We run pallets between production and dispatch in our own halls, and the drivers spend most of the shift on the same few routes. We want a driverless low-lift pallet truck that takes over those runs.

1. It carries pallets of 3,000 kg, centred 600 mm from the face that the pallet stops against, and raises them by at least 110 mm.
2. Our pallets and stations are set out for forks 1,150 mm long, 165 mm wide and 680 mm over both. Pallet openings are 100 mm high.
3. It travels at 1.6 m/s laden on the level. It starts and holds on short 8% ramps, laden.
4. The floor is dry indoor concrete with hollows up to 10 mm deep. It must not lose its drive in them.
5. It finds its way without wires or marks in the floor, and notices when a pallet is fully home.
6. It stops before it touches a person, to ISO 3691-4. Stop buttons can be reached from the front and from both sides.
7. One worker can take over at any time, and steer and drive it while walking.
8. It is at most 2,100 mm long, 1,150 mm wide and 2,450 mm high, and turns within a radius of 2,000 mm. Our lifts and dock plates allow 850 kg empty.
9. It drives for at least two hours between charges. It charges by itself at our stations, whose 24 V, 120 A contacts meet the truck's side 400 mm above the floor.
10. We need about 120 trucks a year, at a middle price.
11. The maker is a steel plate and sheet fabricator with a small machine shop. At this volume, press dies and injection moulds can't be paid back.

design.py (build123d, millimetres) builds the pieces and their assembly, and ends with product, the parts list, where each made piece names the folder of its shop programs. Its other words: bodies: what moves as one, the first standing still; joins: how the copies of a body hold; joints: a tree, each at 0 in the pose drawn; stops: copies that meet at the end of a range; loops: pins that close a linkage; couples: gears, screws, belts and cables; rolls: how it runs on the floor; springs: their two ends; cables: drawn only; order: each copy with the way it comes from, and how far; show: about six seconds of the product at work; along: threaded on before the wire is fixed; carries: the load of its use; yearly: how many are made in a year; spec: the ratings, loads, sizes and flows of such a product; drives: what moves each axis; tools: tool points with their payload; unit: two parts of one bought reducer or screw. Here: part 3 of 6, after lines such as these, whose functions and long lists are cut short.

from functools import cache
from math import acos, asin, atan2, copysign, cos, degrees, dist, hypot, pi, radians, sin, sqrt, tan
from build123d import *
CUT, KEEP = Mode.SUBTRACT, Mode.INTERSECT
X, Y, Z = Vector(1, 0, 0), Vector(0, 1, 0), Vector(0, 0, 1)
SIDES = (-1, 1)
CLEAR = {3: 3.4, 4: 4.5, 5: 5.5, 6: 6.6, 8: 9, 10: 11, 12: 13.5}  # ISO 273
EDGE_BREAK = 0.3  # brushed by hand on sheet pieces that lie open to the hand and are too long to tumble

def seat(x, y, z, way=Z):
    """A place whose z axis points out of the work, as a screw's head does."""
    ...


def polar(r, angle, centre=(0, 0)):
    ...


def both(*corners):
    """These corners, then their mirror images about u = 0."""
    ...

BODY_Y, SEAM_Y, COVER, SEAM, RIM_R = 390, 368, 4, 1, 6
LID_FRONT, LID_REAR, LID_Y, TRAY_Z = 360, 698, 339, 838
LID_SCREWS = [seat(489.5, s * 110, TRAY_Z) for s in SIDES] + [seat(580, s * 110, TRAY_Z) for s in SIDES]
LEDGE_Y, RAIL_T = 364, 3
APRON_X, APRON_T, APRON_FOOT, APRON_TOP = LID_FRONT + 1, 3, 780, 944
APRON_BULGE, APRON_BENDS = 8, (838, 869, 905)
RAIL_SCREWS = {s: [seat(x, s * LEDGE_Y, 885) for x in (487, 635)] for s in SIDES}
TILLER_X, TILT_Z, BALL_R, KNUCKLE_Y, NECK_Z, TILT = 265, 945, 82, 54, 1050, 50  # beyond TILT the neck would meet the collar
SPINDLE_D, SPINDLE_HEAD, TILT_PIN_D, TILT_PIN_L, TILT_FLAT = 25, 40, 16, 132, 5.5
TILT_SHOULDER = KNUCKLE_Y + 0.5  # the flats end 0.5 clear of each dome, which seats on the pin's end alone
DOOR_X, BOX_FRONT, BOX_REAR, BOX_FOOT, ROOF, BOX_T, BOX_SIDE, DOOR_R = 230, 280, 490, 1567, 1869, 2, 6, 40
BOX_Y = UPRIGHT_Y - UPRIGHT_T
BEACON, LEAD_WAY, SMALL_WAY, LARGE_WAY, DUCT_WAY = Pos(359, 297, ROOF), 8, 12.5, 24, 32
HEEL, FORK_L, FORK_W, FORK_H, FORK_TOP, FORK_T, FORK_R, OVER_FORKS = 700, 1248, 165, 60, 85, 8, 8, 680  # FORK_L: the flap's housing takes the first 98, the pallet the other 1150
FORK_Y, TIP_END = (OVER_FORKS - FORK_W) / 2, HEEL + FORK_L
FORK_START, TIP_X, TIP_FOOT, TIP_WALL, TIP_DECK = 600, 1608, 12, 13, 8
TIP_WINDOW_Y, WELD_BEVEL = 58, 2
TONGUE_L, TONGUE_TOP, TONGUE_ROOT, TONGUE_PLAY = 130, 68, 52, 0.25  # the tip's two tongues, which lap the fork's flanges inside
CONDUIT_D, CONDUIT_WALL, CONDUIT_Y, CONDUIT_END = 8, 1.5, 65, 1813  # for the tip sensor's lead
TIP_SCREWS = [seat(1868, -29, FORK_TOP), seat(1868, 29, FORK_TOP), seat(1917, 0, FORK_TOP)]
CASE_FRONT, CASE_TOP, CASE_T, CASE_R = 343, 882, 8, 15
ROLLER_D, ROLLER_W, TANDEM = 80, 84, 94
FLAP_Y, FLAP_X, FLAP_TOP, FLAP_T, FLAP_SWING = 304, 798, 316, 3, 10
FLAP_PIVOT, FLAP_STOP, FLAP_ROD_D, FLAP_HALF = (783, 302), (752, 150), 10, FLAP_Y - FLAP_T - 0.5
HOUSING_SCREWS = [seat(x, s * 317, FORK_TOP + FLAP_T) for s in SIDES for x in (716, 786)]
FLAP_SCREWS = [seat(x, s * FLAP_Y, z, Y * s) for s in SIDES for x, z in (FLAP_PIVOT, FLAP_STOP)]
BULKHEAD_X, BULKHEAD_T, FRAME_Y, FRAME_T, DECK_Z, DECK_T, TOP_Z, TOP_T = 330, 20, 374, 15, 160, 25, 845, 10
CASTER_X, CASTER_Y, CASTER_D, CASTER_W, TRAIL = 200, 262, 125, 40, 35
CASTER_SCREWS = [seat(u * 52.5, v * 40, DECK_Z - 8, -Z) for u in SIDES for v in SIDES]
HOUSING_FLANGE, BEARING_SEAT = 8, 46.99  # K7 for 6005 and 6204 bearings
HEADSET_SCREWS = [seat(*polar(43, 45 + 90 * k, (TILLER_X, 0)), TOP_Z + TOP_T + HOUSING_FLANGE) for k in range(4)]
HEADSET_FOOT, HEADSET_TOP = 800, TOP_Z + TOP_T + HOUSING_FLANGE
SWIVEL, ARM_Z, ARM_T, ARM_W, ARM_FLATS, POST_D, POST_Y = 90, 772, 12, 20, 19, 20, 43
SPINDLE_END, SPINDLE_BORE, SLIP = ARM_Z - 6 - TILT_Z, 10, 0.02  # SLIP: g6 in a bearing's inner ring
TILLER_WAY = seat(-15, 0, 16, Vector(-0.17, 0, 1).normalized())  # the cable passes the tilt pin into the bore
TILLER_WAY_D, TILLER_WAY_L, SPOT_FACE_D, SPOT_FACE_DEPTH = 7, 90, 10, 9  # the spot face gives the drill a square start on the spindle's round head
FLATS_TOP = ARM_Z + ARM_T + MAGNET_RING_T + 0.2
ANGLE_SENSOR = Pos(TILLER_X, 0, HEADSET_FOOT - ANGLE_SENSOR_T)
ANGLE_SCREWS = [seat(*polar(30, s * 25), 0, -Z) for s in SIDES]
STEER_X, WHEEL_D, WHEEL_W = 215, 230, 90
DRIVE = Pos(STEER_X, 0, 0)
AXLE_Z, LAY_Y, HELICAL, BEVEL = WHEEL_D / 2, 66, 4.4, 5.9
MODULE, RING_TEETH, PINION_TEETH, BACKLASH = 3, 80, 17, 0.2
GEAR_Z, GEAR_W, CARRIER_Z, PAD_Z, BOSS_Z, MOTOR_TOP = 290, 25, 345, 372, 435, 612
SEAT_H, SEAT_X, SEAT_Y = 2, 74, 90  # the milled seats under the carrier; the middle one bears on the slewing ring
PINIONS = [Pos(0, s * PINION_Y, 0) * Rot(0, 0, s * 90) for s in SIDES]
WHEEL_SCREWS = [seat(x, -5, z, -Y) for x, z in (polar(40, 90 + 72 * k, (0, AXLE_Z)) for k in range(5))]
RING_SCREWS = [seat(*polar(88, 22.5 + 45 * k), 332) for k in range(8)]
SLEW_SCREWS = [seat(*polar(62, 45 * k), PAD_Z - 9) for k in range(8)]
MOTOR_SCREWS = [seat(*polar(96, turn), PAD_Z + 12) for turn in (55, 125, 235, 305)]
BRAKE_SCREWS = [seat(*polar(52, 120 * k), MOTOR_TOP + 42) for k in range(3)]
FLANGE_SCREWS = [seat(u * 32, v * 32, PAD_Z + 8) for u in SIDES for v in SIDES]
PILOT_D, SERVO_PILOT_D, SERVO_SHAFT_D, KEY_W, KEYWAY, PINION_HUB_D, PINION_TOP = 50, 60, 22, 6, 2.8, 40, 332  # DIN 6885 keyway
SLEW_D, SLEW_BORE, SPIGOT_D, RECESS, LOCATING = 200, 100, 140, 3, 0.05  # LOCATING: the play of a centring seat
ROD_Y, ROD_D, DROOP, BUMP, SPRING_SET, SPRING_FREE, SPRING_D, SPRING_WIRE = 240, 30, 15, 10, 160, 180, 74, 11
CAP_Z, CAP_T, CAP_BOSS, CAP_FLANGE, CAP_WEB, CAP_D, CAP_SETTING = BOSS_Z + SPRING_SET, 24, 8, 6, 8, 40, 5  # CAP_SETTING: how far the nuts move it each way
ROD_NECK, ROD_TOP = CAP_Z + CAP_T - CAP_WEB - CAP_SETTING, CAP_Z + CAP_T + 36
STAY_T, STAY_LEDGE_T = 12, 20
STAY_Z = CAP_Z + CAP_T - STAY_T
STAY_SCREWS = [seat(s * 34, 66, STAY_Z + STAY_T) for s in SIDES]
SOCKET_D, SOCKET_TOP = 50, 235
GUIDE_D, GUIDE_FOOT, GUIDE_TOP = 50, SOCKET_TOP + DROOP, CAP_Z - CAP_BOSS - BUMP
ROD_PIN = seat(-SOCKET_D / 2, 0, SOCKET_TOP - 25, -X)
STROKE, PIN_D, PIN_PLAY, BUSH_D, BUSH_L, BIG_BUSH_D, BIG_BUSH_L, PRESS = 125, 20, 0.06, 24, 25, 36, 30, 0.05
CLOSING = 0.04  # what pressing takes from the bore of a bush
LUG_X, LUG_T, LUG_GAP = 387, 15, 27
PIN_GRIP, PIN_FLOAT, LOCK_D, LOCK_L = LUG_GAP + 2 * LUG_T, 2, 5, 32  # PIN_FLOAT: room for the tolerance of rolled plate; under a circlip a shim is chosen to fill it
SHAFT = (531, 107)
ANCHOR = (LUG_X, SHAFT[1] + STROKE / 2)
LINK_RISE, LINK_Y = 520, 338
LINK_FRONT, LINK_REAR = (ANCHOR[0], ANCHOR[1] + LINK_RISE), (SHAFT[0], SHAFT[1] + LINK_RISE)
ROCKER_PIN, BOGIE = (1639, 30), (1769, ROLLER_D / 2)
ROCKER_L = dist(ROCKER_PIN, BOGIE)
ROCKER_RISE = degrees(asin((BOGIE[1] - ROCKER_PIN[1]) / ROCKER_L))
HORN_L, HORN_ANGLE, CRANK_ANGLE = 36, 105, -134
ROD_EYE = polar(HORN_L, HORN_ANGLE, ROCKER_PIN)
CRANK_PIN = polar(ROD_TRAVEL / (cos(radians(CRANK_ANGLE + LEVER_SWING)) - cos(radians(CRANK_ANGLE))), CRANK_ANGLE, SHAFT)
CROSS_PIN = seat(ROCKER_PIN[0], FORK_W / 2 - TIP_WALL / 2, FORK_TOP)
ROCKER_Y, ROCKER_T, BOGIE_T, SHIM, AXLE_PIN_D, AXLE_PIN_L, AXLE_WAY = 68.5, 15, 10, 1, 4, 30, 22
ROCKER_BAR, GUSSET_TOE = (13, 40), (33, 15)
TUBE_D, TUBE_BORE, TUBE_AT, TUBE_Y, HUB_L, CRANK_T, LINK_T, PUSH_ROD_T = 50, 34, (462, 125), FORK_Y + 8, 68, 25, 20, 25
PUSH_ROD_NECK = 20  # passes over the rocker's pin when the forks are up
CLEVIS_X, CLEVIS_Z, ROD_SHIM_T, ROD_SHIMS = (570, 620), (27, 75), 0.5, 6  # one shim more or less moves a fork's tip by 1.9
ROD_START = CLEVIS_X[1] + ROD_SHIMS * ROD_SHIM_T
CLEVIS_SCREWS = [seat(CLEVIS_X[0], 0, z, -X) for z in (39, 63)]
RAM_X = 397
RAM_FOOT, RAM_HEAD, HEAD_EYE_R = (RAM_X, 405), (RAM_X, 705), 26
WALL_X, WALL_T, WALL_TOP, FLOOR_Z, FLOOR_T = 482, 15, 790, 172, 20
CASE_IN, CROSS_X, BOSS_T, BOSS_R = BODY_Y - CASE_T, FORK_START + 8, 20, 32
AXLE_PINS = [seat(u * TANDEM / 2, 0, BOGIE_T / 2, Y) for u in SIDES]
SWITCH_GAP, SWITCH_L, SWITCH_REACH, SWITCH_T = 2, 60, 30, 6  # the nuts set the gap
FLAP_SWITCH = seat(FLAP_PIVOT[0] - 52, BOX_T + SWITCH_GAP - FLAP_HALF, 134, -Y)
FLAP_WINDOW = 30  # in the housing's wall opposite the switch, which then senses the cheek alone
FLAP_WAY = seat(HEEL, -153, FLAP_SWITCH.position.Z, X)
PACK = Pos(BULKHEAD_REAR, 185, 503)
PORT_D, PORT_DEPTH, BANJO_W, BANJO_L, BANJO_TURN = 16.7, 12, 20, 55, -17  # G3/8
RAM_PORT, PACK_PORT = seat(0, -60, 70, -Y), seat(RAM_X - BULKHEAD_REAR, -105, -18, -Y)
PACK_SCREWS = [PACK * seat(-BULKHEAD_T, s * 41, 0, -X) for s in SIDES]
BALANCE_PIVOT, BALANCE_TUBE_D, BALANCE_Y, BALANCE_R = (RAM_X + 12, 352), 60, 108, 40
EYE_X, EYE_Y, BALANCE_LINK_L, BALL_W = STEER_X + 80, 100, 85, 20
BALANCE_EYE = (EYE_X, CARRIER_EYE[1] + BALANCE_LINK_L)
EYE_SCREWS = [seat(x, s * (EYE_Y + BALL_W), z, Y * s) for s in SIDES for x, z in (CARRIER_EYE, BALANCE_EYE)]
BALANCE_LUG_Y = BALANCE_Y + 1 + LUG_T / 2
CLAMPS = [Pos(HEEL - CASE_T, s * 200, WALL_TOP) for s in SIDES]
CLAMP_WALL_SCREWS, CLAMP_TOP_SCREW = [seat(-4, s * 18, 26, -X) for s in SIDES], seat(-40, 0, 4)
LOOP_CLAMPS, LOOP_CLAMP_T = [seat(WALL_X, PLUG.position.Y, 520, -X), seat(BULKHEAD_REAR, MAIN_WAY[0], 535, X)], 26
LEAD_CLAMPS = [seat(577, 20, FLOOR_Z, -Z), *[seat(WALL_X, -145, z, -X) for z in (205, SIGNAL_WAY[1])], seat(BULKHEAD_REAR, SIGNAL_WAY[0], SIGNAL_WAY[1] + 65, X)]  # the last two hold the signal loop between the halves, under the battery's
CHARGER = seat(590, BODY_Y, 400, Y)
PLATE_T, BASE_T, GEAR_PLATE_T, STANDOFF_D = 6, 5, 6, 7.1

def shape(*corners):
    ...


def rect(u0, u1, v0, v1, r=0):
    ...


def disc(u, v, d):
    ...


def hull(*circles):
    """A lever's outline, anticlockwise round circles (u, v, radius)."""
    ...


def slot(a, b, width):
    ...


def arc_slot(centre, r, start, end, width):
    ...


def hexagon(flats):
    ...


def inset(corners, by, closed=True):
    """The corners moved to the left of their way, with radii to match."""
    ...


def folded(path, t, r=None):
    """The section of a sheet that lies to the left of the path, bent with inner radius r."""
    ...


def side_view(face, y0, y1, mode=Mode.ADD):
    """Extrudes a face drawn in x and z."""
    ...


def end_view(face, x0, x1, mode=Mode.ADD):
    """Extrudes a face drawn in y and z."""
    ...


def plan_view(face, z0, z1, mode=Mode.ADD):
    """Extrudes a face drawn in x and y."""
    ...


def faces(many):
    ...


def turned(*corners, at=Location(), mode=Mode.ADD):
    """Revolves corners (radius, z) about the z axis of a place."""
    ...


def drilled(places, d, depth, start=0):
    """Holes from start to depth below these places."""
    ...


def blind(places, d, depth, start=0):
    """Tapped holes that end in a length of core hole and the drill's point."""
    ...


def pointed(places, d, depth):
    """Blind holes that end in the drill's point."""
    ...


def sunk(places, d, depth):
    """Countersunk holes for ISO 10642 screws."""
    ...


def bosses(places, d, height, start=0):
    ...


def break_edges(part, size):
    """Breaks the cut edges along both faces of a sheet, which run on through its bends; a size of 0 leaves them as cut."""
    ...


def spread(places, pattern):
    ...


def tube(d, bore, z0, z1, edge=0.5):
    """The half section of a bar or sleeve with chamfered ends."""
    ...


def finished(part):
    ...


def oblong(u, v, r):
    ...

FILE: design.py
# ---------------------------------------------------------------- drive unit about the steering axis
def gear_outline(teeth):
    """Involute teeth of 20 degrees, with the root that a hob leaves."""
    pitch, alpha, tip = MODULE * teeth / 2, radians(20), 0.38 * MODULE
    base, deep = pitch * cos(alpha), 1.25 * MODULE - tip
    half = (pi * MODULE / 2 - BACKLASH) / 2
    aside = half + deep * tan(alpha) + tip / cos(alpha)
    flank = []
    for k in range(4):  # the hob's rounded corner
        lean = (pi / 2 - alpha) * k / 3
        out = deep * tan(lean) + tip * sin(lean)
        r = hypot(pitch - deep - tip * cos(lean), out)
        flank.append((r, (aside + deep * tan(lean)) / pitch - asin(out / r)))
    start = flank[-1][0]
    for k in range(1, 6):
        r = start + (pitch + MODULE - start) * k / 5
        roll = acos(base / r)
        flank.append((r, half / pitch + tan(alpha) - alpha - tan(roll) + roll))
    edges = []
    for k in range(teeth):
        turn = 360 * k / teeth
        rise, fall = [[polar(r, turn + s * degrees(a)) for r, a in flank] for s in SIDES]
        edges += [Edge.make_spline(rise), Edge.make_three_point_arc(rise[-1], polar(pitch + MODULE, turn), fall[-1]), Edge.make_spline(fall[::-1]),
                  Edge.make_line(fall[0], polar(flank[0][0], turn + 360 / teeth - degrees(flank[0][1])))]
    return Face(Wire(edges))


def make_ring_gear():
    """Its bore centres the gearbox, its recess the slewing bearing."""
    top = GEAR_Z + GEAR_W + RECESS
    with BuildPart() as part:
        plan_view(gear_outline(RING_TEETH), GEAR_Z, top)
        turned((0, GEAR_Z), *ring_gear_bore(), (0, top), mode=CUT)
        drilled(RING_SCREWS, CLEAR[8], 50)
    return finished(part)


def ring_gear_bore():
    bore, recess, floor = SPIGOT_D / 2, (SLEW_D + LOCATING) / 2, GEAR_Z + GEAR_W
    return [(bore + 0.5, GEAR_Z), (bore, GEAR_Z + 0.5), (bore, floor), (recess, floor), (recess, floor + RECESS - 0.5), (recess + 0.5, floor + RECESS)]


def make_centring_ring():
    """Pressed into the motor's pilot bore from below; it centres the slewing bearing's inner ring."""
    neck, rim = (PILOT_D + PRESS) / 2, (SLEW_BORE - LOCATING) / 2
    with BuildPart() as part:
        turned((20, CARRIER_Z - 8), (rim - 1, CARRIER_Z - 8), (rim, CARRIER_Z - 7), (rim, CARRIER_Z), (neck, CARRIER_Z), (neck, CARRIER_Z + 14), (neck - 1, CARRIER_Z + 15), (20, CARRIER_Z + 15))
    return finished(part)


def keyed(d, over, key=KEY_W):
    return disc(0, 0, d) + rect(0, d / 2 + over, -key / 2, key / 2)


def make_pinion():
    with BuildPart() as part:
        plan_view(gear_outline(PINION_TEETH), GEAR_Z, GEAR_Z + GEAR_W + RECESS + 2)
        plan_view(disc(0, 0, PINION_HUB_D), GEAR_Z, PINION_TOP)
        plan_view(keyed(SERVO_SHAFT_D, KEYWAY), GEAR_Z, CARRIER_Z, CUT)
    return finished(part)


def carrier_casting(stock=0):
    """The carrier as it leaves the sand; stock lies on the faces that are milled."""
    def about_x(*corners):
        return shape(*[(c[0], -c[1], *c[2:]) for c in corners[::-1]], *corners)

    with BuildPart() as part:
        foot, ear = CARRIER_Z + SEAT_H, EYE_Y + 5
        extrude(Plane.XY.offset(foot) * about_x((102, ear, 8), (56, ear, 6), (56, 200, 200), (44, ROD_Y + 44, 38), (-44, ROD_Y + 44, 38), (-76, 150, 200)), PAD_Z - 5 - foot, dir=Z, taper=1.5)
        for face in (rect(-SEAT_X, SEAT_X, -SEAT_Y, SEAT_Y, 4), *[disc(0, s * ROD_Y, 70) for s in SIDES]):
            extrude(Plane.XY.offset(foot) * face, SEAT_H + stock, dir=-Z, taper=1.5)
        extrude(Plane.XY.offset(PAD_Z - 6) * about_x((100, ear - 2, 8), (43, ear - 2, 8), (43, 190, 10), (-43, 190, 10), (-43, 112, 8), (-72, 88, 20)), 6 + stock, dir=Z, taper=3)
        for s in SIDES:
            turned((0, PAD_Z - 6), (42, PAD_Z - 6), (39, PAD_Z + 2, 6), (SPRING_D / 2 - 0.5, BOSS_Z + stock), (0, BOSS_Z + stock), at=Pos(0, s * ROD_Y))
    return finished(part)


def eye_seats():
    """The inner and outer end of the cut that faces each seat of a balance link, for a cutter of 20."""
    return [[(EYE_X - STEER_X + u, s * (EYE_Y + 10)) for u in (-10, 40)] for s in SIDES]

def make_carrier():
    with BuildPart() as part:
        add(carrier_casting(3))
        plan_view(rect(-150, 150, -300, 300), CARRIER_Z, BOSS_Z, KEEP)
        plan_view(rect(-150, 150, -195, 195), PAD_Z, BOSS_Z, CUT)
        plan_view(faces(slot(*ends, 20) for ends in eye_seats()), CARRIER_Z, PAD_Z, CUT)
        drilled([Pos(0, s * ROD_Y, BOSS_Z) for s in SIDES], GUIDE_D, 100)
        drilled([Pos(0, 0, PAD_Z)], PILOT_D, 40)
        drilled([p * Pos(0, 0, PAD_Z) for p in PINIONS], SERVO_PILOT_D, 40)
        blind([DRIVE.inverse() * p * Pos(0, 0, -BALL_W) for p in EYE_SCREWS[::2]], 12, 18)
        drilled(SLEW_SCREWS, CLEAR[8], 30)
        drilled(SLEW_SCREWS, 15, 0, -20)
        drilled(MOTOR_SCREWS, 8, 50)
        drilled(spread(PINIONS, FLANGE_SCREWS), 6, 50)
    return finished(part)


def make_guide_rod():
    foot, neck, r = DECK_Z + 4, ROD_NECK, (ROD_D - PIN_PLAY) / 2
    with BuildPart() as part:
        turned((0, foot), (r - 1, foot), (r, foot + 1), (r, neck - 1), (r - 1, neck), (8.2, neck), (8.2, neck + 5), (10, neck + 5), (10, ROD_TOP - 1.8), (8.2, ROD_TOP), (0, ROD_TOP))
        drilled([ROD_PIN], 8, SOCKET_D)
    return finished(part)


def make_spring_cap():
    """Seats the spring; it slides on the rod's shank and in the stay, and so holds the rod's top."""
    foot, top, rim, collar, bore = CAP_Z - CAP_BOSS, CAP_Z + CAP_T, SPRING_D / 2, (CAP_D - 0.1) / 2, ROD_D / 2
    with BuildPart() as part:
        turned((10.5, top - CAP_WEB), (10.5, top), (collar - 1, top), (collar, top - 1), (collar, CAP_Z + CAP_FLANGE), (rim - 1, CAP_Z + CAP_FLANGE), (rim, CAP_Z + CAP_FLANGE - 1), (rim, CAP_Z),
               (25.5, CAP_Z), (25.5, foot + 1), (24.5, foot), (bore + 0.5, foot), (bore, foot + 0.5), (bore, top - CAP_WEB))
    return finished(part)


def make_rod_stay():
    """Ties a guide rod's top to the frame's side; it finds its place in the play of its screws."""
    with BuildPart() as part:
        plan_view(hull((0, 0, 34), *[(p.position.X, p.position.Y, 18) for p in STAY_SCREWS[::-1]]), STAY_Z, STAY_Z + STAY_T)
        drilled([Pos(0, 0, STAY_Z + STAY_T)], CAP_D, STAY_T)
        drilled(STAY_SCREWS, CLEAR[12], STAY_T)
    return finished(part)


def make_stay_ledge():
    with BuildPart() as part:
        plan_view(shape((-52, BOX_Y - FRAME_T - ROD_Y), (-52, 48, 10), (52, 48, 10), (52, BOX_Y - FRAME_T - ROD_Y)), STAY_Z - STAY_LEDGE_T, STAY_Z)
        drilled(STAY_SCREWS, 12, STAY_T + STAY_LEDGE_T)
    return finished(part)


def bush_seats(low, high):
    """The bore of a tube with a big bush in each end, from the top down."""
    r, seat_r = TUBE_BORE / 2, BIG_BUSH_D / 2
    return [(seat_r + 0.5, high), (seat_r, high - 0.5), (seat_r, high - BIG_BUSH_L), (r, high - BIG_BUSH_L), (r, low + BIG_BUSH_L), (seat_r, low + BIG_BUSH_L), (seat_r, low + 0.5), (seat_r + 0.5, low)]


def make_guide_tube():
    """Sets the carrier's bushes 300 apart; its ends are the stops of the suspension."""
    foot, fit, free = BALANCE_TUBE_D / 2, (GUIDE_D + PRESS) / 2, GUIDE_D / 2 - 0.25
    with BuildPart() as part:
        turned((foot - 1, GUIDE_FOOT), (foot, GUIDE_FOOT + 1), (foot, CARRIER_Z), (fit, CARRIER_Z), (fit, BOSS_Z - 1), (free, BOSS_Z), (free, GUIDE_TOP - 0.5), (free - 0.5, GUIDE_TOP),
               *bush_seats(GUIDE_FOOT, GUIDE_TOP))
    return finished(part)


def make_spring():  # drawn as the sleeve that its coils fill
    with BuildPart() as part:
        turned(*tube(SPRING_D, SPRING_D - 2 * SPRING_WIRE, 0, SPRING_SET, 0))
    return finished(part)


def make_slewing_outer():
    with BuildPart() as part:
        turned(*tube(SLEW_D, 150.2, GEAR_Z + GEAR_W, CARRIER_Z - 3))
        turned((73, 326), (76, 326), (76, 334), (73, 334))
        drilled(RING_SCREWS, CLEAR[8], 20)
        drilled(RING_SCREWS, 14, 0, -12)
    return finished(part)


def make_slewing_inner():
    with BuildPart() as part:
        turned(*tube(150, SLEW_BORE, GEAR_Z + GEAR_W + 3, CARRIER_Z))
        turned((72.9, 325.9), (76, 325.9), (76, 334.1), (72.9, 334.1), mode=CUT)
        drilled(SLEW_SCREWS, 8, 44)
    return finished(part)


AXLE = seat(0, 0, AXLE_Z, Y)


def input_shaft(gap):
    return [(0, 248 - gap), (12 + gap, 248 - gap), (12 + gap, 274 + gap), (10 + gap, 274 + gap), (10 + gap, 280 - gap), (15 + gap, 280 - gap), (15 + gap, 286 + gap),
            (12.5 + gap, 286 + gap), (12.5 + gap, 330), (0, 330)]


def lay_shaft(gap):
    return [(0, 160 - gap), (11 + gap, 160 - gap), (14 + gap, 186 + gap), (10 + gap, 186 + gap), (10 + gap, 250 - gap), (53 + gap, 250 - gap), (53 + gap, 272 + gap), (0, 272 + gap)]


def output_shaft(gap):
    return [(0, -8), (22, -8), (22, 10), (55, 10), (55, 25), (24 + gap, 25), (24 + gap, 81 - gap), (75 + gap, 81 - gap), (72 + gap, 96 + gap), (17 + gap, 96 + gap), (17 + gap, 110 + gap), (0, 110 + gap)]


def make_gearbox():
    with BuildPart() as part:
        turned((0, 27), (40, 27), (44, 48), (84, 48, 8), (84, 106), (76, 106), (72, 116, 6), (0, 116), at=AXLE)
        side_view(shape((-60, AXLE_Z + 40), (60, AXLE_Z + 40), (44, 210, 40), (52, 245), (-52, 245), (-44, 210, 40)), 48, 104)
        plan_view(hull((0, 0, 62), (0, LAY_Y, 60)), 240, GEAR_Z - 12)
        turned((0, GEAR_Z - 13), (100, GEAR_Z - 13), (100, GEAR_Z), ((SPIGOT_D - LOCATING) / 2, GEAR_Z), ((SPIGOT_D - LOCATING) / 2, GEAR_Z + 8), (24, GEAR_Z + 8), (22, 322), (0, 322))
        bosses([AXLE * Pos(*polar(77, 22.5 + 45 * k), 106) for k in range(8)], 10, 5)
        turned(*input_shaft(0.1), mode=CUT)
        turned(*lay_shaft(0.1), at=Pos(0, LAY_Y), mode=CUT)
        turned(*output_shaft(0.1), at=AXLE, mode=CUT)
        drilled(RING_SCREWS, 8, 57)
    return finished(part)


def make_gearbox_input():
    with BuildPart() as part:
        turned(*input_shaft(0))
        plan_view(hexagon(14), 305, 330, CUT)
    return finished(part)


def make_gearbox_layshaft():
    with BuildPart() as part:
        turned(*lay_shaft(0), at=Pos(0, LAY_Y))
    return finished(part)


def make_gearbox_output():
    with BuildPart() as part:
        turned(*output_shaft(0), at=AXLE)
        drilled(WHEEL_SCREWS, 12, 30)
    return finished(part)


def make_wheel_core():
    h = WHEEL_W / 2
    with BuildPart() as part:
        turned((22.05, -5), (72, -5, 8), (80, -h), (92, -h), (92, h), (82, h), (74, 10, 8), (22.05, 10), at=AXLE)
        drilled(WHEEL_SCREWS, CLEAR[12], 15)
    return finished(part)


def make_tyre():
    h = WHEEL_W / 2
    with BuildPart() as part:
        turned((92, -h), (AXLE_Z, 3 - h, 8), (AXLE_Z, h - 3, 8), (92, h), at=AXLE)
    return finished(part)


def rotor(gap):
    return [(0, 330), (12.5 + gap, 330), (12.5 + gap, 400 - gap), (44 + gap, 400 - gap), (44 + gap, 570 + gap), (15 + gap, 570 + gap), (15 + gap, 596 - gap),
            (30 + gap, 596 - gap), (30 + gap, 604 + gap), (10 + gap, 604 + gap), (10 + gap, MOTOR_TOP + 34), (0, MOTOR_TOP + 34)]


def make_motor():
    with BuildPart() as part:
        turned((0, PAD_Z - 6), ((PILOT_D - LOCATING) / 2, PAD_Z - 6), ((PILOT_D - LOCATING) / 2, PAD_Z), (104, PAD_Z), (104, PAD_Z + 12), (74, PAD_Z + 12), (74, 590, 10), (62, MOTOR_TOP), (0, MOTOR_TOP))
        plan_view(faces(Rot(0, 0, 12 * k) * rect(72, 86, -2, 2) for k in range(30)), PAD_Z + 22, 572)
        plan_view(rect(-36, 36, -92, -62, 5), 574, 606)
        bosses([seat(x, -92, 590, -Y) for x in (-22, 0, 22)], 14, 8)
        turned(*rotor(0.1), mode=CUT)
        drilled(MOTOR_SCREWS, CLEAR[8], 12)
        drilled(BRAKE_SCREWS, 6, 58)
    return finished(part)


def make_rotor():
    with BuildPart() as part:
        turned(*rotor(0))
        plan_view(hexagon(14), 308, 330)
        plan_view(rect(0, 12.5, -2.99, 2.99), MOTOR_TOP + 2, MOTOR_TOP + 20)  # key for the brake
    return finished(part)


def make_brake():
    with BuildPart() as part:
        turned((17, 0), (61, 0), (61, 6), (57, 6), (57, 14), (61, 14), (61, 42, 2), (10.5, 42), (10.5, 22), (17, 22), (17, 14.05), (47, 14.05), (47, 5.95), (17, 5.95), at=Pos(0, 0, MOTOR_TOP))
        drilled(BRAKE_SCREWS, CLEAR[6], 42)
    return finished(part)


def make_brake_disc():
    with BuildPart() as part:
        turned((0, 1), (16, 1), (16, 6), (46, 6), (46, 14), (16, 14), (16, 21), (0, 21), at=Pos(0, 0, MOTOR_TOP))
        plan_view(keyed(20.02, 2.8, 6), MOTOR_TOP, MOTOR_TOP + 30, CUT)  # DIN 6885 keyway
    return finished(part)


def pinion_shaft(gap):
    r = SERVO_SHAFT_D / 2 - 0.01
    return [(0, GEAR_Z + 0.5), (r, GEAR_Z + 0.5), (r, PINION_TOP), (15 + gap, PINION_TOP), (15 + gap, 390 - gap), (22 + gap, 390 - gap), (22 + gap, 402 + gap), (0, 402 + gap)]


def flanged_case(*body):
    with BuildPart() as part:
        turned((0, PINION_TOP + 3), ((SERVO_PILOT_D - LOCATING) / 2, PINION_TOP + 3), ((SERVO_PILOT_D - LOCATING) / 2, PAD_Z), *body)
        plan_view(shape(*oblong(80, 80, 6)), PAD_Z, PAD_Z + 8)
        turned(*pinion_shaft(0.1), mode=CUT)
        drilled(FLANGE_SCREWS, CLEAR[6], 8)
    return finished(part)


def make_steering_motor():
    with BuildPart() as part:
        add(flanged_case((38, PAD_Z), (38, 470), (0, 470)))
        plan_view(shape(*oblong(60, 60, 20)), 470, 590)
        plan_view(disc(0, 0, 54), 590, 612)
        plan_view(rect(-10, 10, 28, 40, 2), 545, 580)
    return finished(part)


def make_steering_encoder():
    return flanged_case((32, PAD_Z), (32, 408), (29, 408), (29, 446, 4), (0, 446))


def make_pinion_shaft():
    with BuildPart() as part:
        turned(*pinion_shaft(0))
        plan_view(rect(0, SERVO_SHAFT_D / 2 + 2.5, 0.01 - KEY_W / 2, KEY_W / 2 - 0.01), GEAR_Z + 3, PINION_TOP - 3)
        drilled([seat(0, 0, GEAR_Z, -Z)], 8, 19)
    return finished(part)


def make_caster_plate():
    with BuildPart() as part:
        plan_view(shape(*oblong(140, 110, 10)), DECK_Z - 8, DECK_Z)
        turned((0, 134), (20, 134), (20, 138), (12, 138), (12, 143), (36, 143), (36, DECK_Z - 8), (0, DECK_Z - 8))
        drilled(CASTER_SCREWS, CLEAR[8], 8)
    return finished(part)


def make_caster_fork():
    with BuildPart() as part:
        side_view(shape((-36, 142.9), (-36, 126, 8), (TRAIL - 10, 44, 14), (TRAIL + 20, 52, 14), (38, 142.9)), -29, 29)
        side_view(rect(-50, 70, 0, 129), -23, 23, CUT)
        turned((0, 133.9), (20.1, 133.9), (20.1, 138.1), (12.1, 138.1), (12.1, 143), (0, 143), mode=CUT)
        side_view(disc(TRAIL, CASTER_D / 2, 12), -33, 33)
        for s in SIDES:
            side_view(disc(TRAIL, CASTER_D / 2, 22), *sorted((s * (CASTER_W / 2 + 0.1), s * 23)))
            side_view(Pos(TRAIL, CASTER_D / 2) * hexagon(18), *sorted((s * 29, s * 37)))
    return finished(part)


def make_caster_wheel():
    h, r = CASTER_W / 2, CASTER_D / 2
    with BuildPart() as part:
        turned((6.05, -h), (20, -h), (24, 5 - h), (46, 5 - h), (50, -h), (r, -h, 5), (r, h, 5), (50, h), (46, h - 5), (24, h - 5), (20, h), (6.05, h), at=seat(TRAIL, 0, r, Y))
    return finished(part)


# ---------------------------------------------------------------- tiller bearing
def make_headset():
    top, foot, r = HEADSET_TOP, HEADSET_FOOT, BEARING_SEAT / 2
    with BuildPart() as part:
        turned((21, foot + 12), (r, foot + 12), (r, foot + 0.5), (24, foot), (35.5, foot), (36, foot + 0.5), (36, top - HOUSING_FLANGE), (50, top - HOUSING_FLANGE), (50, top),
               (24, top), (r, top - 0.5), (r, top - 12), (21, top - 12), at=Pos(TILLER_X, 0))
        drilled(HEADSET_SCREWS, CLEAR[6], HOUSING_FLANGE)
        blind(spread([ANGLE_SENSOR], ANGLE_SCREWS), 5, 15)
    return finished(part)


def make_spindle():
    top, r, bore = HEADSET_TOP - TILT_Z, (SPINDLE_D - SLIP) / 2, SPINDLE_BORE / 2
    grooves = [corner for z in (ARM_Z - TILT_Z, HEADSET_FOOT - TILT_Z) for corner in ((r, z - 1.3), (11.95, z - 1.3), (11.95, z), (r, z))]  # DIN 471
    with BuildPart() as part:
        turned((bore, SPINDLE_END), (r - 1, SPINDLE_END), (r, SPINDLE_END + 1), *grooves, (r, top), (15.5, top), (15.5, top + 3),
               (SPINDLE_HEAD / 2, top + 3), (SPINDLE_HEAD / 2, 18, 18), (0, 18), (0, 0.6 * bore - 70), (bore, -70))
        side_view(disc(0, 0, TILT_PIN_D), -30, 30, CUT)
        drilled([TILLER_WAY], SPOT_FACE_D, SPOT_FACE_DEPTH, -SPOT_FACE_DEPTH)
        pointed([TILLER_WAY], TILLER_WAY_D, TILLER_WAY_L)
        for s in SIDES:
            plan_view(rect(*sorted((s * ARM_FLATS / 2, s * SPINDLE_D)), -SPINDLE_D, SPINDLE_D), SPINDLE_END, FLATS_TOP - TILT_Z, CUT)
    return finished(part)


def make_stop_arm():
    h = ARM_FLATS / 2 + 0.15
    with BuildPart() as part:
        plan_view(disc(0, 0, 48) + slot((0, 0), (-POST_Y - 4, 0), ARM_W), 0, ARM_T)
        plan_view(disc(0, 0, SPINDLE_D + 0.3) & rect(-h, h, -SPINDLE_D, SPINDLE_D), 0, ARM_T, CUT)
    return finished(part)


def make_stop_post():
    with BuildPart() as part:
        turned(*tube(POST_D, 0, ARM_Z - 2, TOP_Z, 1))
    return finished(part)


def make_tilt_pin():
    h = TILT_PIN_L / 2
    with BuildPart() as part:
        turned(*tube(TILT_PIN_D + 0.03, 0, -h, h, 1))
        blind([seat(0, 0, s * h, Z * s) for s in SIDES], 6, 11)
        for s in SIDES:
            plan_view(rect(TILT_FLAT, 10, -10, 10), *sorted((s * TILT_SHOULDER, s * h)), CUT)
    return finished(part)


# ---------------------------------------------------------------- load frame
def make_battery_box(edge=EDGE_BREAK):
    with BuildPart() as part:
        plan_view(folded([(CASE_FRONT, -BODY_Y), (HEEL, -BODY_Y), (HEEL, BODY_Y), (CASE_FRONT, BODY_Y)], CASE_T, CASE_R), 0, CASE_TOP - SEAM / 2)
        side_view(shape((300, 66), (468, 66, 80), (560, 24, 120), (640, 24, 80), (672, 40, 20), (676, FORK_TOP), (720, FORK_TOP), (720, 0), (300, 0)), -400, 400, CUT)
        end_view(shape(*both((112, 824, 30), (202, CASE_TOP - 8, 30), (LID_Y + 2, CASE_TOP - 8), (LID_Y + 10, CASE_TOP + 10))), HEEL - CASE_T, HEEL, CUT)
        side_view(disc(*SHAFT, 44), -400, 400, CUT)
        drilled(spread(CLAMPS, CLAMP_WALL_SCREWS), 8, 4 + CASE_T)
        drilled([FLAP_WAY], SMALL_WAY, CASE_T)
        drilled(module_screws("Charging contacts"), 5, BASE_T + CASE_T)
        drilled([CHARGER], DUCT_WAY, CASE_T)
        break_edges(part, edge)
    return finished(part)


def make_bay_wall():
    with BuildPart() as part:
        end_view(shape(*both((CASE_IN, FLOOR_Z), (CASE_IN, 565), (290, 565, 15), (290, 690, 15), (CASE_IN, 690), (CASE_IN, WALL_TOP))), WALL_X, WALL_X + WALL_T)
        blind(LID_SCREWS[:2], 6, TRAY_Z - WALL_TOP + 12)
        drilled([LOOP_CLAMPS[0], *LEAD_CLAMPS[1:3]], 6, WALL_T)
    return finished(part)


def make_apron():
    """Closes the slot that the lift would open between cowl and lid. Its middle bulges where the load half swings back, and stays within 8 of the cowl's edge."""
    rear, y, (foot, low, high) = APRON_X + APRON_T, LID_Y - 1, APRON_BENDS
    knee, top = Vector(rear - APRON_BULGE, 0, high), Vector(rear, 0, APRON_TOP)
    with BuildPart() as part:
        side_view(folded([(rear, APRON_FOOT), (rear, foot), (knee.X, low), (knee.X, high), (rear, APRON_TOP)], APRON_T), -y, y)
        extrude(Plane(knee, x_dir=Y, z_dir=Y.cross(top - knee)) * shape(*both((y, -200), (y, 15, 5), (290, (top - knee).length, 60))), 60, both=True, mode=KEEP)
        end_view(shape(*both((CASE_IN, APRON_FOOT), (CASE_IN, CASE_TOP - 2), (y + 4, CASE_TOP - 2), (y + 4, foot - 14))), APRON_X, rear)
    return finished(part)


def make_bay_floor():
    with BuildPart() as part:
        plan_view(shape((WALL_X + WALL_T, -CASE_IN), (HEEL - CASE_T, -CASE_IN, CASE_R), (HEEL - CASE_T, CASE_IN, CASE_R), (WALL_X + WALL_T, CASE_IN)), FLOOR_Z, FLOOR_Z + FLOOR_T)
        plan_view(faces(disc(650, s * 330, 30) for s in SIDES), FLOOR_Z, FLOOR_Z + FLOOR_T, CUT)  # drains
        drilled(LEAD_CLAMPS[:1], 6, FLOOR_T)
    return finished(part)


def make_cross_plate(edge=EDGE_BREAK):
    with BuildPart() as part:
        end_view(rect(-CASE_IN, CASE_IN, FORK_TOP, FLOOR_Z), CROSS_X, CROSS_X + WALL_T)
        break_edges(part, edge)
        end_view(disc(FLAP_WAY.position.Y, FLAP_WAY.position.Z, 20), FORK_START, HEEL, CUT)
    return finished(part)


def make_ledge():
    with BuildPart() as part:
        plan_view(rect(375, 665, LEDGE_Y - CASE_IN, CASE_IN - LEDGE_Y), CASE_TOP - CASE_T, CASE_TOP)
        drilled([seat(p.position.X, 0, CASE_TOP) for p in RAIL_SCREWS[1]], 6, CASE_T)
    return finished(part)


def make_head_lug():
    (x, z), r = RAM_HEAD, HEAD_EYE_R
    with BuildPart() as part:
        side_view(shape((WALL_X, FLOOR_Z), (WALL_X, WALL_TOP - 10), (x + 16, z + r, 20), (x - r, z + r, 20), (x - r, z - r, 20), (x + 40, z - r, 25), (WALL_X - 24, 400, 200), (WALL_X - 24, FLOOR_Z)), -LUG_T / 2, LUG_T / 2)
        side_view(disc(x, z, PIN_D), -LUG_T, LUG_T, CUT)
        plan_view(disc(x, 0, LOCK_D), z - 30, z + 30, CUT)
    return finished(part)


def make_shaft_boss():
    x, z = SHAFT
    with BuildPart() as part:
        side_view(shape((x - BOSS_R, FLOOR_Z), (x - BOSS_R, z - BOSS_R, BOSS_R), (x + BOSS_R, z - BOSS_R, BOSS_R), (CROSS_X, FORK_TOP + 10), (CROSS_X, FLOOR_Z)), -BOSS_T / 2, BOSS_T / 2)
        side_view(disc(x, z, ROD_D), -BOSS_T, BOSS_T, CUT)
    return finished(part)


def make_heel_web():
    with BuildPart() as part:
        side_view(rect(CROSS_X + WALL_T, HEEL - CASE_T, FORK_TOP, FLOOR_Z, 3), -LUG_T / 2, LUG_T / 2)
    return finished(part)


def make_switch_bracket():
    x, y, z = FLAP_SWITCH.position
    with BuildPart() as part:
        side_view(shape((HEEL, z - 20), (x + 14, z - 14, 10), (x + 14, z + 14, 10), (HEEL, z + 20)), y + SWITCH_REACH, y + SWITCH_REACH + SWITCH_T)
        drilled([FLAP_SWITCH], SMALL_WAY, SWITCH_L)
    return finished(part)


def make_link_stub():
    face, end, r = LINK_Y + BUSH_L / 2 + 0.2, LINK_Y - BUSH_L / 2 - 0.2, (PIN_D - PIN_PLAY) / 2
    with BuildPart() as part:
        turned((0, end - 5), (r - 1, end - 5), (r, end - 4), (r, end - 1.3), (9.5, end - 1.3), (9.5, end), (r, end), (r, face), (21, face), (22, face + 1), (22, CASE_IN), (0, CASE_IN))
    return finished(part)


def make_fork(edge=EDGE_BREAK):
    h, foot = FORK_W / 2, FORK_TOP - FORK_H
    with BuildPart() as part:
        end_view(folded([(h, foot), (h, FORK_TOP), (-h, FORK_TOP), (-h, foot)], FORK_T, FORK_R), FORK_START, TIP_X)
        break_edges(part, edge)
        drilled([seat(p.position.X, s * (abs(p.position.Y) - FORK_Y), FORK_TOP) for p in HOUSING_SCREWS[:2] for s in SIDES], 6, FORK_T)
    return finished(part)


def make_fork_rib(edge=EDGE_BREAK):
    with BuildPart() as part:
        side_view(shape((FORK_START + 10, 32), (1498, 32, 200), (TIP_X - 15, 55), (TIP_X - 15, FORK_TOP - FORK_T), (FORK_START + 10, FORK_TOP - FORK_T)), -LUG_T / 2, LUG_T / 2)
        break_edges(part, edge)
    return finished(part)


def make_skid():
    foot = FORK_TOP - FORK_H
    with BuildPart() as part:
        side_view(shape((1398, foot), (1398, foot - 2), (1513, TIP_FOOT + 1, 200), (TIP_X - 12, TIP_FOOT + 1), (TIP_X - 12, foot)), -2.5, 2.5)
    return finished(part)


def tip_casting():
    """Butt welded to the fork; its tongues are welded to the flanges along their lower edges and round their ends, and take half the joint's load."""
    h, foot, nose = FORK_W / 2, FORK_TOP - FORK_H, TIP_X - TONGUE_L
    plan = [(TIP_X - 40, -h), (1863, -h, 200), (TIP_END, -36, 38), (TIP_END, 36, 38), (1863, h, 200), (TIP_X - 40, h)]
    tongue = shape((nose, TONGUE_TOP, 5), (nose, TONGUE_TOP - 14, 8), (TIP_X - 55, foot, 80), (TIP_X + 11, foot), (TIP_X + 11, 46, 10), (TIP_X + TONGUE_ROOT, 61), (TIP_X + TONGUE_ROOT, TONGUE_TOP))
    with BuildPart() as part:
        plan_view(shape(*plan), TIP_FOOT, FORK_TOP)
        fillet([e for e in part.faces().sort_by(Axis.Z)[-1].edges() if e.center().X > TIP_X], TIP_DECK)
        side_view(shape((TIP_X, TIP_FOOT), (1823, TIP_FOOT, 150), (TIP_END + 5, 50), (TIP_END + 5, 100), (TIP_X, 100)), -h, h, KEEP)
        chamfer([e for e in part.faces().sort_by(Axis.X)[0].edges() if e.center().Z > TIP_FOOT + 1], WELD_BEVEL)
        plan_view(shape(*inset(plan, TIP_WALL)), 0, FORK_TOP - TIP_DECK, CUT)
        plan_view(faces([rect(TIP_X - 20, 1670, -TIP_WINDOW_Y, TIP_WINDOW_Y, 10), rect(1690, 1852, -50, 50, 14)]), 60, 100, CUT)
        for s in SIDES:
            side_view(tongue, *sorted((s * TIP_WINDOW_Y, s * (h - FORK_T - TONGUE_PLAY))))
    return finished(part)


def make_conduit():
    with BuildPart() as part:
        turned(*tube(CONDUIT_D, CONDUIT_D - 2 * CONDUIT_WALL, 0, CONDUIT_END - FORK_START, 0))
    return finished(part)


def make_fork_tip():
    with BuildPart() as part:
        add(tip_casting())
        side_view(disc(*ROCKER_PIN, PIN_D), -FORK_W, FORK_W, CUT)
        drilled([CROSS_PIN, Pos(0, -2 * CROSS_PIN.position.Y) * CROSS_PIN], 5, FORK_TOP, -10)  # the rocker pin can be locked on either side
        sunk(TIP_SCREWS, 4, TIP_DECK)
        drilled([seat(TIP_END, 0, 64, X)], 14, 20)  # the light sensor looks through this
    return finished(part)


def make_tip_sensor():
    under = FORK_TOP - TIP_DECK
    with BuildPart() as part:
        plan_view(hull((1868, -29, 7), (1917, 0, 10), (1868, 29, 7)), under - 8, under)
        plan_view(rect(1888, 1928, -11, 11, 3), 54, under - 8)
        bosses([seat(1928, 0, 64, X)], 12, 5)
        drilled(TIP_SCREWS, 4, TIP_DECK + 10)
    return finished(part)


def make_flap_housing(edge=EDGE_BREAK):
    foot = FORK_TOP + FLAP_T
    with BuildPart() as part:
        end_view(folded([(FLAP_Y + 22, foot), (FLAP_Y, foot), (FLAP_Y, FLAP_TOP), (-FLAP_Y, FLAP_TOP), (-FLAP_Y, foot), (-FLAP_Y - 22, foot)], FLAP_T), HEEL + 1, FLAP_X)
        side_view(disc(FLAP_SWITCH.position.X, FLAP_SWITCH.position.Z, FLAP_WINDOW), -FLAP_Y, FLAP_T - FLAP_Y, CUT)
        break_edges(part, edge)
        drilled(HOUSING_SCREWS, CLEAR[6], FLAP_T)
        drilled(FLAP_SCREWS, CLEAR[5], FLAP_T)
    return finished(part)


def make_flap(edge=EDGE_BREAK):
    """Hangs about its own origin; the ends of the curved slots stop it."""
    y, r = FLAP_HALF, dist(FLAP_PIVOT, FLAP_STOP)
    pushed = degrees(atan2(FLAP_STOP[1] - FLAP_PIVOT[1], FLAP_STOP[0] - FLAP_PIVOT[0]))
    with BuildPart() as part:
        plan_view(folded([(-74, -y), (14, -y), (14, y), (-74, y)], BOX_T), -194, 8)
        side_view(shape((16, 8), (-12, 8, 4), (-74, -130, 10), (-74, -175, 10), (4, -194), (16, -194)), -y, y, KEEP)
        break_edges(part, edge)
        side_view(faces([disc(0, 0, FLAP_ROD_D + 0.3), arc_slot((0, 0), r, pushed - FLAP_SWING + 0.07, pushed - 0.07, FLAP_ROD_D + 0.4)]), -y, y, CUT)
    return finished(part)


def make_flap_rod():
    h = FLAP_Y - FLAP_T
    with BuildPart() as part:
        turned(*tube(FLAP_ROD_D, 0, -h, h))
        blind([seat(0, 0, s * h, Z * s) for s in SIDES], 5, 12)
    return finished(part)


# ---------------------------------------------------------------- lift linkage
def make_lever_tube():
    """Keeps the two cranks in step; the rods' forces go past it, through the hubs."""
    with BuildPart() as part:
        turned(*tube(TUBE_D, TUBE_BORE, -TUBE_Y, TUBE_Y, 0))
    return finished(part)


def make_lever_hub():
    """Both hubs are reamed in line once the lever is welded."""
    with BuildPart() as part:
        turned(*tube(TUBE_D, BIG_BUSH_D, -HUB_L / 2, HUB_L / 2))
    return finished(part)


def make_crank():
    with BuildPart() as part:
        side_view(hull((*SHAFT, 40), (*ANCHOR, 25), (*CRANK_PIN, 21)), -CRANK_T / 2, CRANK_T / 2)
        side_view(faces([disc(*SHAFT, TUBE_D + 0.3), disc(*TUBE_AT, TUBE_D + 0.3), disc(*ANCHOR, BUSH_D), disc(*CRANK_PIN, BUSH_D)]), -CRANK_T, CRANK_T, CUT)
    return finished(part)


def make_lever_shaft():
    with BuildPart() as part:
        turned(*tube(ROD_D - PIN_PLAY, 0, -CASE_IN - 0.2, CASE_IN + 0.2, 1))
        blind([seat(0, 0, s * (CASE_IN + 0.2), Z * s) for s in SIDES], 8, 18)
    return finished(part)


def make_shaft_cap():
    with BuildPart() as part:
        turned((0, -6.8), (21, -6.8), (21, -1), (20, 0), (0, 0))
        sunk([Pos()], 8, 7)
    return finished(part)

def make_upper_link():
    with BuildPart() as part:
        side_view(hull((*LINK_FRONT, 22), (*LINK_REAR, 22)), -LINK_T / 2, LINK_T / 2)
        side_view(faces([disc(*LINK_FRONT, BUSH_D), disc(*LINK_REAR, BUSH_D)]), -BUSH_L, BUSH_L, CUT)
    return finished(part)


def make_push_rod(edge=EDGE_BREAK):
    (x, z), (low, high), h, neck = ROD_EYE, CLEVIS_Z, PUSH_ROD_T / 2, PUSH_ROD_NECK / 2
    with BuildPart() as part:
        side_view(shape((ROD_START, low), (670, low, 40), (710, 34, 40), (x - 110, 34, 150), (x - 45, z - neck, 60), (x, z - neck), (x, z + neck), (710, 72, 40), (670, high, 40), (ROD_START, high)) + disc(x, z, 36), -h, h)
        break_edges(part, edge)
        side_view(disc(x, z, BUSH_D), -h, h, CUT)
        blind([p * Pos(0, 0, CLEVIS_X[0] - ROD_START) for p in CLEVIS_SCREWS], 12, 32)
    return finished(part)


def clevis_casting():
    """Block and cheeks are one piece, as high as the fork's deck allows: no weld lies in the rod's line of thrust."""
    (x, z), (front, rear), (low, high), h = CRANK_PIN, CLEVIS_X, CLEVIS_Z, LUG_GAP / 2
    with BuildPart() as part:
        side_view(shape(polar(18, 235, CRANK_PIN), (x + 32, low, 60), (rear, low), (rear, high), (x + 21, high, 10), polar(18, 42, CRANK_PIN)) + disc(x, z, 36), -h - LUG_T, h + LUG_T)
        plan_view(shape(*[(u, v, *r) for v, u, *r in both((h + LUG_T + 1, x - 20), (h + LUG_T + 1, front + 5), (h + 2, rear))]), 0, 100, KEEP)
        plan_view(rect(x - 40, front, -h, h, 4), 0, 100, CUT)
    return finished(part)


def make_clevis_block():
    with BuildPart() as part:
        add(clevis_casting())
        side_view(disc(*CRANK_PIN, PIN_D), -FORK_W, FORK_W, CUT)
        drilled(CLEVIS_SCREWS, CLEAR[12], CLEVIS_X[1] - CLEVIS_X[0])
    return finished(part)


def make_rod_shim():
    with BuildPart() as part:
        end_view(rect(-PUSH_ROD_T / 2, PUSH_ROD_T / 2, *CLEVIS_Z, 1), CLEVIS_X[1], CLEVIS_X[1] + ROD_SHIM_T)
        drilled(CLEVIS_SCREWS, CLEAR[12], ROD_START - CLEVIS_X[0])
    return finished(part)


HORN = polar(HORN_L, HORN_ANGLE - ROCKER_RISE)


def rocker_casting():
    """About its pin, with its arms along x. Bosses, cross bar and arms are one block, and each horn runs out on the bar in a gusset."""
    (front, rear), h, inner = ROCKER_BAR, LUG_GAP / 2, ROCKER_Y - ROCKER_T
    with BuildPart() as part:
        side_view(hull((0, 0, 18), (45, 0, 23), (ROCKER_L, 0, 20), (45, 0, 23)), -ROCKER_Y, ROCKER_Y)
        plan_view(faces([rect(-40, front, -h, h, 5), rect(rear, ROCKER_L + 40, -inner, inner, 8)]), -30, 30, CUT)
        for s in SIDES:
            side_view(hull((0, 0, 17), (*GUSSET_TOE, 5), (*HORN, 17), (HORN[0], 0, 17)), *sorted((s * h, s * (h + LUG_T))))
    return finished(part)


def make_rocker():
    with BuildPart() as part:
        add(rocker_casting())
        side_view(faces([disc(0, 0, BUSH_D), disc(ROCKER_L, 0, BUSH_D), disc(*HORN, PIN_D)]), -FORK_W, FORK_W, CUT)
        side_view(disc(*polar(TANDEM / 2, 180 - ROCKER_RISE, (ROCKER_L, 0)), AXLE_WAY), -FORK_W, FORK_W, CUT)  # the front axle goes in through this
    return finished(part)


def make_rocker_pin():
    with BuildPart() as part:
        turned(*tube(PIN_D - PIN_PLAY, 0, -FORK_W / 2, FORK_W / 2, 1))
        drilled([seat(0, -PIN_D / 2, CROSS_PIN.position.Y, -Y)], 5, PIN_D)
    return finished(part)


def trunnion(stock=0):
    """From its root to its end."""
    r, end = (PIN_D - PIN_PLAY) / 2 + stock, ROCKER_Y - ROLLER_W / 2 - SHIM
    return [(r + 0.5, BOGIE_T), (r, BOGIE_T + 0.5), (r, end - 1), (r - 1, end)]


def bogie_casting(stock=0):
    """The plate is cast in one with the trunnion on which it rocks."""
    side = trunnion(stock)
    with BuildPart() as part:
        plan_view(hull((-TANDEM / 2, 0, 17), (0, 0, 22), (TANDEM / 2, 0, 17), (0, 0, 22)), 0, BOGIE_T)
        turned((0, BOGIE_T), *side, (0, side[-1][1]))
    return finished(part)


def make_bogie_plate():
    with BuildPart() as part:
        add(bogie_casting())
        plan_view(faces(disc(u * TANDEM / 2, 0, PIN_D) for u in SIDES), 0, BOGIE_T, CUT)
        drilled(AXLE_PINS, AXLE_PIN_D, 20, -20)
    return finished(part)


def make_roller_axle():
    h = ROLLER_W / 2 + SHIM + BOGIE_T
    with BuildPart() as part:
        turned(*tube(PIN_D - SLIP, 0, -h, h))
        drilled([seat(0, 0, s * (h - BOGIE_T / 2), Y) for s in SIDES], AXLE_PIN_D, PIN_D, -PIN_D)
    return finished(part)


def make_roller():
    h = ROLLER_W / 2
    with BuildPart() as part:
        turned(*[(c[1], c[0], *c[2:]) for c in both((h - 14, 20), (h - 14, BEARING_SEAT / 2), (h, BEARING_SEAT / 2), (h, ROLLER_D / 2, 4))])
    return finished(part)


def make_pin():
    r, end = (PIN_D - PIN_PLAY) / 2, -PIN_GRIP - PIN_FLOAT
    with BuildPart() as part:
        turned((0, 3), (12.5, 3), (13, 2.5), (13, 0), (r, 0), (r, end), (9.5, end), (9.5, end - 1.3), (r, end - 1.3), (r, end - 3.5), (r - 1, end - 4.5), (0, end - 4.5))
    return finished(part)


def make_main_pin():
    """A spring pin through the lug under its head keeps it in, and from turning."""
    r, end = (PIN_D - PIN_PLAY) / 2, -PIN_GRIP - PIN_FLOAT
    with BuildPart() as part:
        turned((0, 3), (12.5, 3), (13, 2.5), (13, 0), (r, 0), (r, end + 2), (r - 1, end), (0, end))
        drilled([seat(0, 0, -LUG_T / 2, Y)], LOCK_D, PIN_D, -PIN_D)
    return finished(part)


def make_balance_tube():
    """Its bore is reamed after ears and arms are welded on."""
    with BuildPart() as part:
        turned(*tube(BALANCE_TUBE_D, BIG_BUSH_D, -BALANCE_Y, BALANCE_Y))
    return finished(part)


def make_balance_ear():
    """Carries the cylinder's foot."""
    x, z = BALANCE_PIVOT
    with BuildPart() as part:
        side_view(hull((x, z, BALANCE_R), (*RAM_FOOT, 24)), -LUG_T / 2, LUG_T / 2)
        side_view(faces([disc(x, z, BALANCE_TUBE_D + 0.3), disc(*RAM_FOOT, PIN_D)]), -LUG_T, LUG_T, CUT)
        end_view(disc(0, RAM_FOOT[1], LOCK_D), RAM_X - 40, RAM_X + 40, CUT)
    return finished(part)


def make_balance_arm():
    with BuildPart() as part:
        side_view(hull((*BALANCE_PIVOT, BALANCE_R), (*RAM_FOOT, 28), (*BALANCE_EYE, 18)), -LUG_T / 2, LUG_T / 2)
        side_view(faces([disc(*BALANCE_PIVOT, BALANCE_TUBE_D + 0.3), disc(*BALANCE_EYE, 12)]), -LUG_T, LUG_T, CUT)
        side_view(disc(*RAM_FOOT, 28), -LUG_T, LUG_T, CUT)  # the cylinder's pin goes in through this
    return finished(part)


def make_balance_shaft():
    h = BALANCE_LUG_Y + LUG_T / 2
    with BuildPart() as part:
        turned(*tube(ROD_D - PIN_PLAY, 0, -h, h, 1))
        drilled([seat(0, 0, -BALANCE_LUG_Y, Y)], LOCK_D, ROD_D, -ROD_D)
    return finished(part)


def make_balance_link():
    with BuildPart() as part:
        plan_view(disc(0, 0, 11.8), 0, BALANCE_LINK_L)
        plan_view(hexagon(17), 28, BALANCE_LINK_L - 28)
        for z in (0, BALANCE_LINK_L):
            side_view(disc(0, z, 32), -6, 6)
            with Locations(Pos(0, 0, z) * Rot(90, 0, 0)):
                Sphere(11.05, mode=CUT)
    return finished(part)


def make_link_ball():
    """The ball of a rod end, with its two spacers."""
    with BuildPart() as part:
        Sphere(11)
        plan_view(disc(0, 0, 17), -BALL_W / 2, BALL_W / 2)
        plan_view(disc(0, 0, 12.1), -BALL_W, BALL_W, CUT)
    return finished(part)


def sleeve(d, bore, length, edge=0.5):
    with BuildPart() as part:
        turned(*tube(d, bore, 0, length, edge))
    return finished(part)


def make_bush():
    return sleeve(BUSH_D + PRESS, PIN_D + CLOSING, BUSH_L)


def make_short_bush():
    return sleeve(BUSH_D + PRESS, PIN_D + CLOSING, ROCKER_T)


def make_big_bush():
    return sleeve(BIG_BUSH_D + PRESS, ROD_D + CLOSING, BIG_BUSH_L)


def make_cylinder():
    with BuildPart() as part:
        turned((0, 46), (34, 46, 3), (34, 235), (36, 235), (36, 255, 2), (0, 255))
        side_view(shape((-22, 47), (-22, -22, 21), (22, -22, 21), (22, 47)), -PUSH_ROD_T / 2, PUSH_ROD_T / 2)
        bosses([RAM_PORT], 28, 0, -30)
        drilled([RAM_PORT], PORT_D, PORT_DEPTH)
        turned((0, 70), (27.5, 70), (27.5, 100 + STROKE), (20.05, 100 + STROKE), (20.05, 256), (0, 256), mode=CUT)
        side_view(disc(0, 0, PIN_D), -20, 20, CUT)
    return finished(part)


def make_ram():
    top = RAM_HEAD[1] - RAM_FOOT[1]
    with BuildPart() as part:
        turned((0, 70), (27.45, 70), (27.45, 100), (20, 100), (20, top - 36), (0, top - 36))
        side_view(shape((-15, top - 37), (15, top - 37), (26, top + 20, 19), (-26, top + 20, 19)), -PUSH_ROD_T / 2, PUSH_ROD_T / 2)
        side_view(disc(0, top, PIN_D), -20, 20, CUT)
    return finished(part)


def make_power_pack():
    axis = Pos(64, 0)
    with BuildPart() as part:
        plan_view(rect(0, 120, -58, 58, 4), -35, 35)
        turned((0, 35), (56, 35), (56, 200), (58, 200), (58, 235, 10), (0, 235), at=axis)
        turned((0, -225), (55, -225, 14), (55, -45), (58, -45), (58, -35), (0, -35), at=axis)
        bosses([seat(90, 58, 0, Y)], 36, 52)
        bosses([PACK_PORT], 28, 0, -48)
        drilled([PACK_PORT], PORT_D, PORT_DEPTH)
        bosses([seat(64, s * 24, 235) for s in SIDES], 12, 14)
        drilled([PACK.inverse() * p for p in PACK_SCREWS], 10, BULKHEAD_T + 20)
    return finished(part)


def make_banjo():
    """The end of the hose, which leaves along -y."""
    tail = seat(0, -BANJO_L, BANJO_W / 2, -Y)
    with BuildPart() as part:
        turned(*tube(28, PORT_D + 0.2, 0, BANJO_W))
        bosses([tail], 18, 0, 10 - BANJO_L)
        turned(*tube(21, 0, 5, BANJO_W - 5, 0), mode=CUT)
        drilled([tail], 7, BANJO_L)
    return finished(part)


def make_banjo_bolt():
    with BuildPart() as part:
        plan_view(hexagon(22), BANJO_W, BANJO_W + 8)
        bosses([Pos()], PORT_D, BANJO_W, 2 - PORT_DEPTH)
        plan_view(disc(0, 0, 8), -PORT_DEPTH, BANJO_W - 5, CUT)
        side_view(disc(0, BANJO_W / 2, 6), -PORT_D, PORT_D, CUT)
    return finished(part)
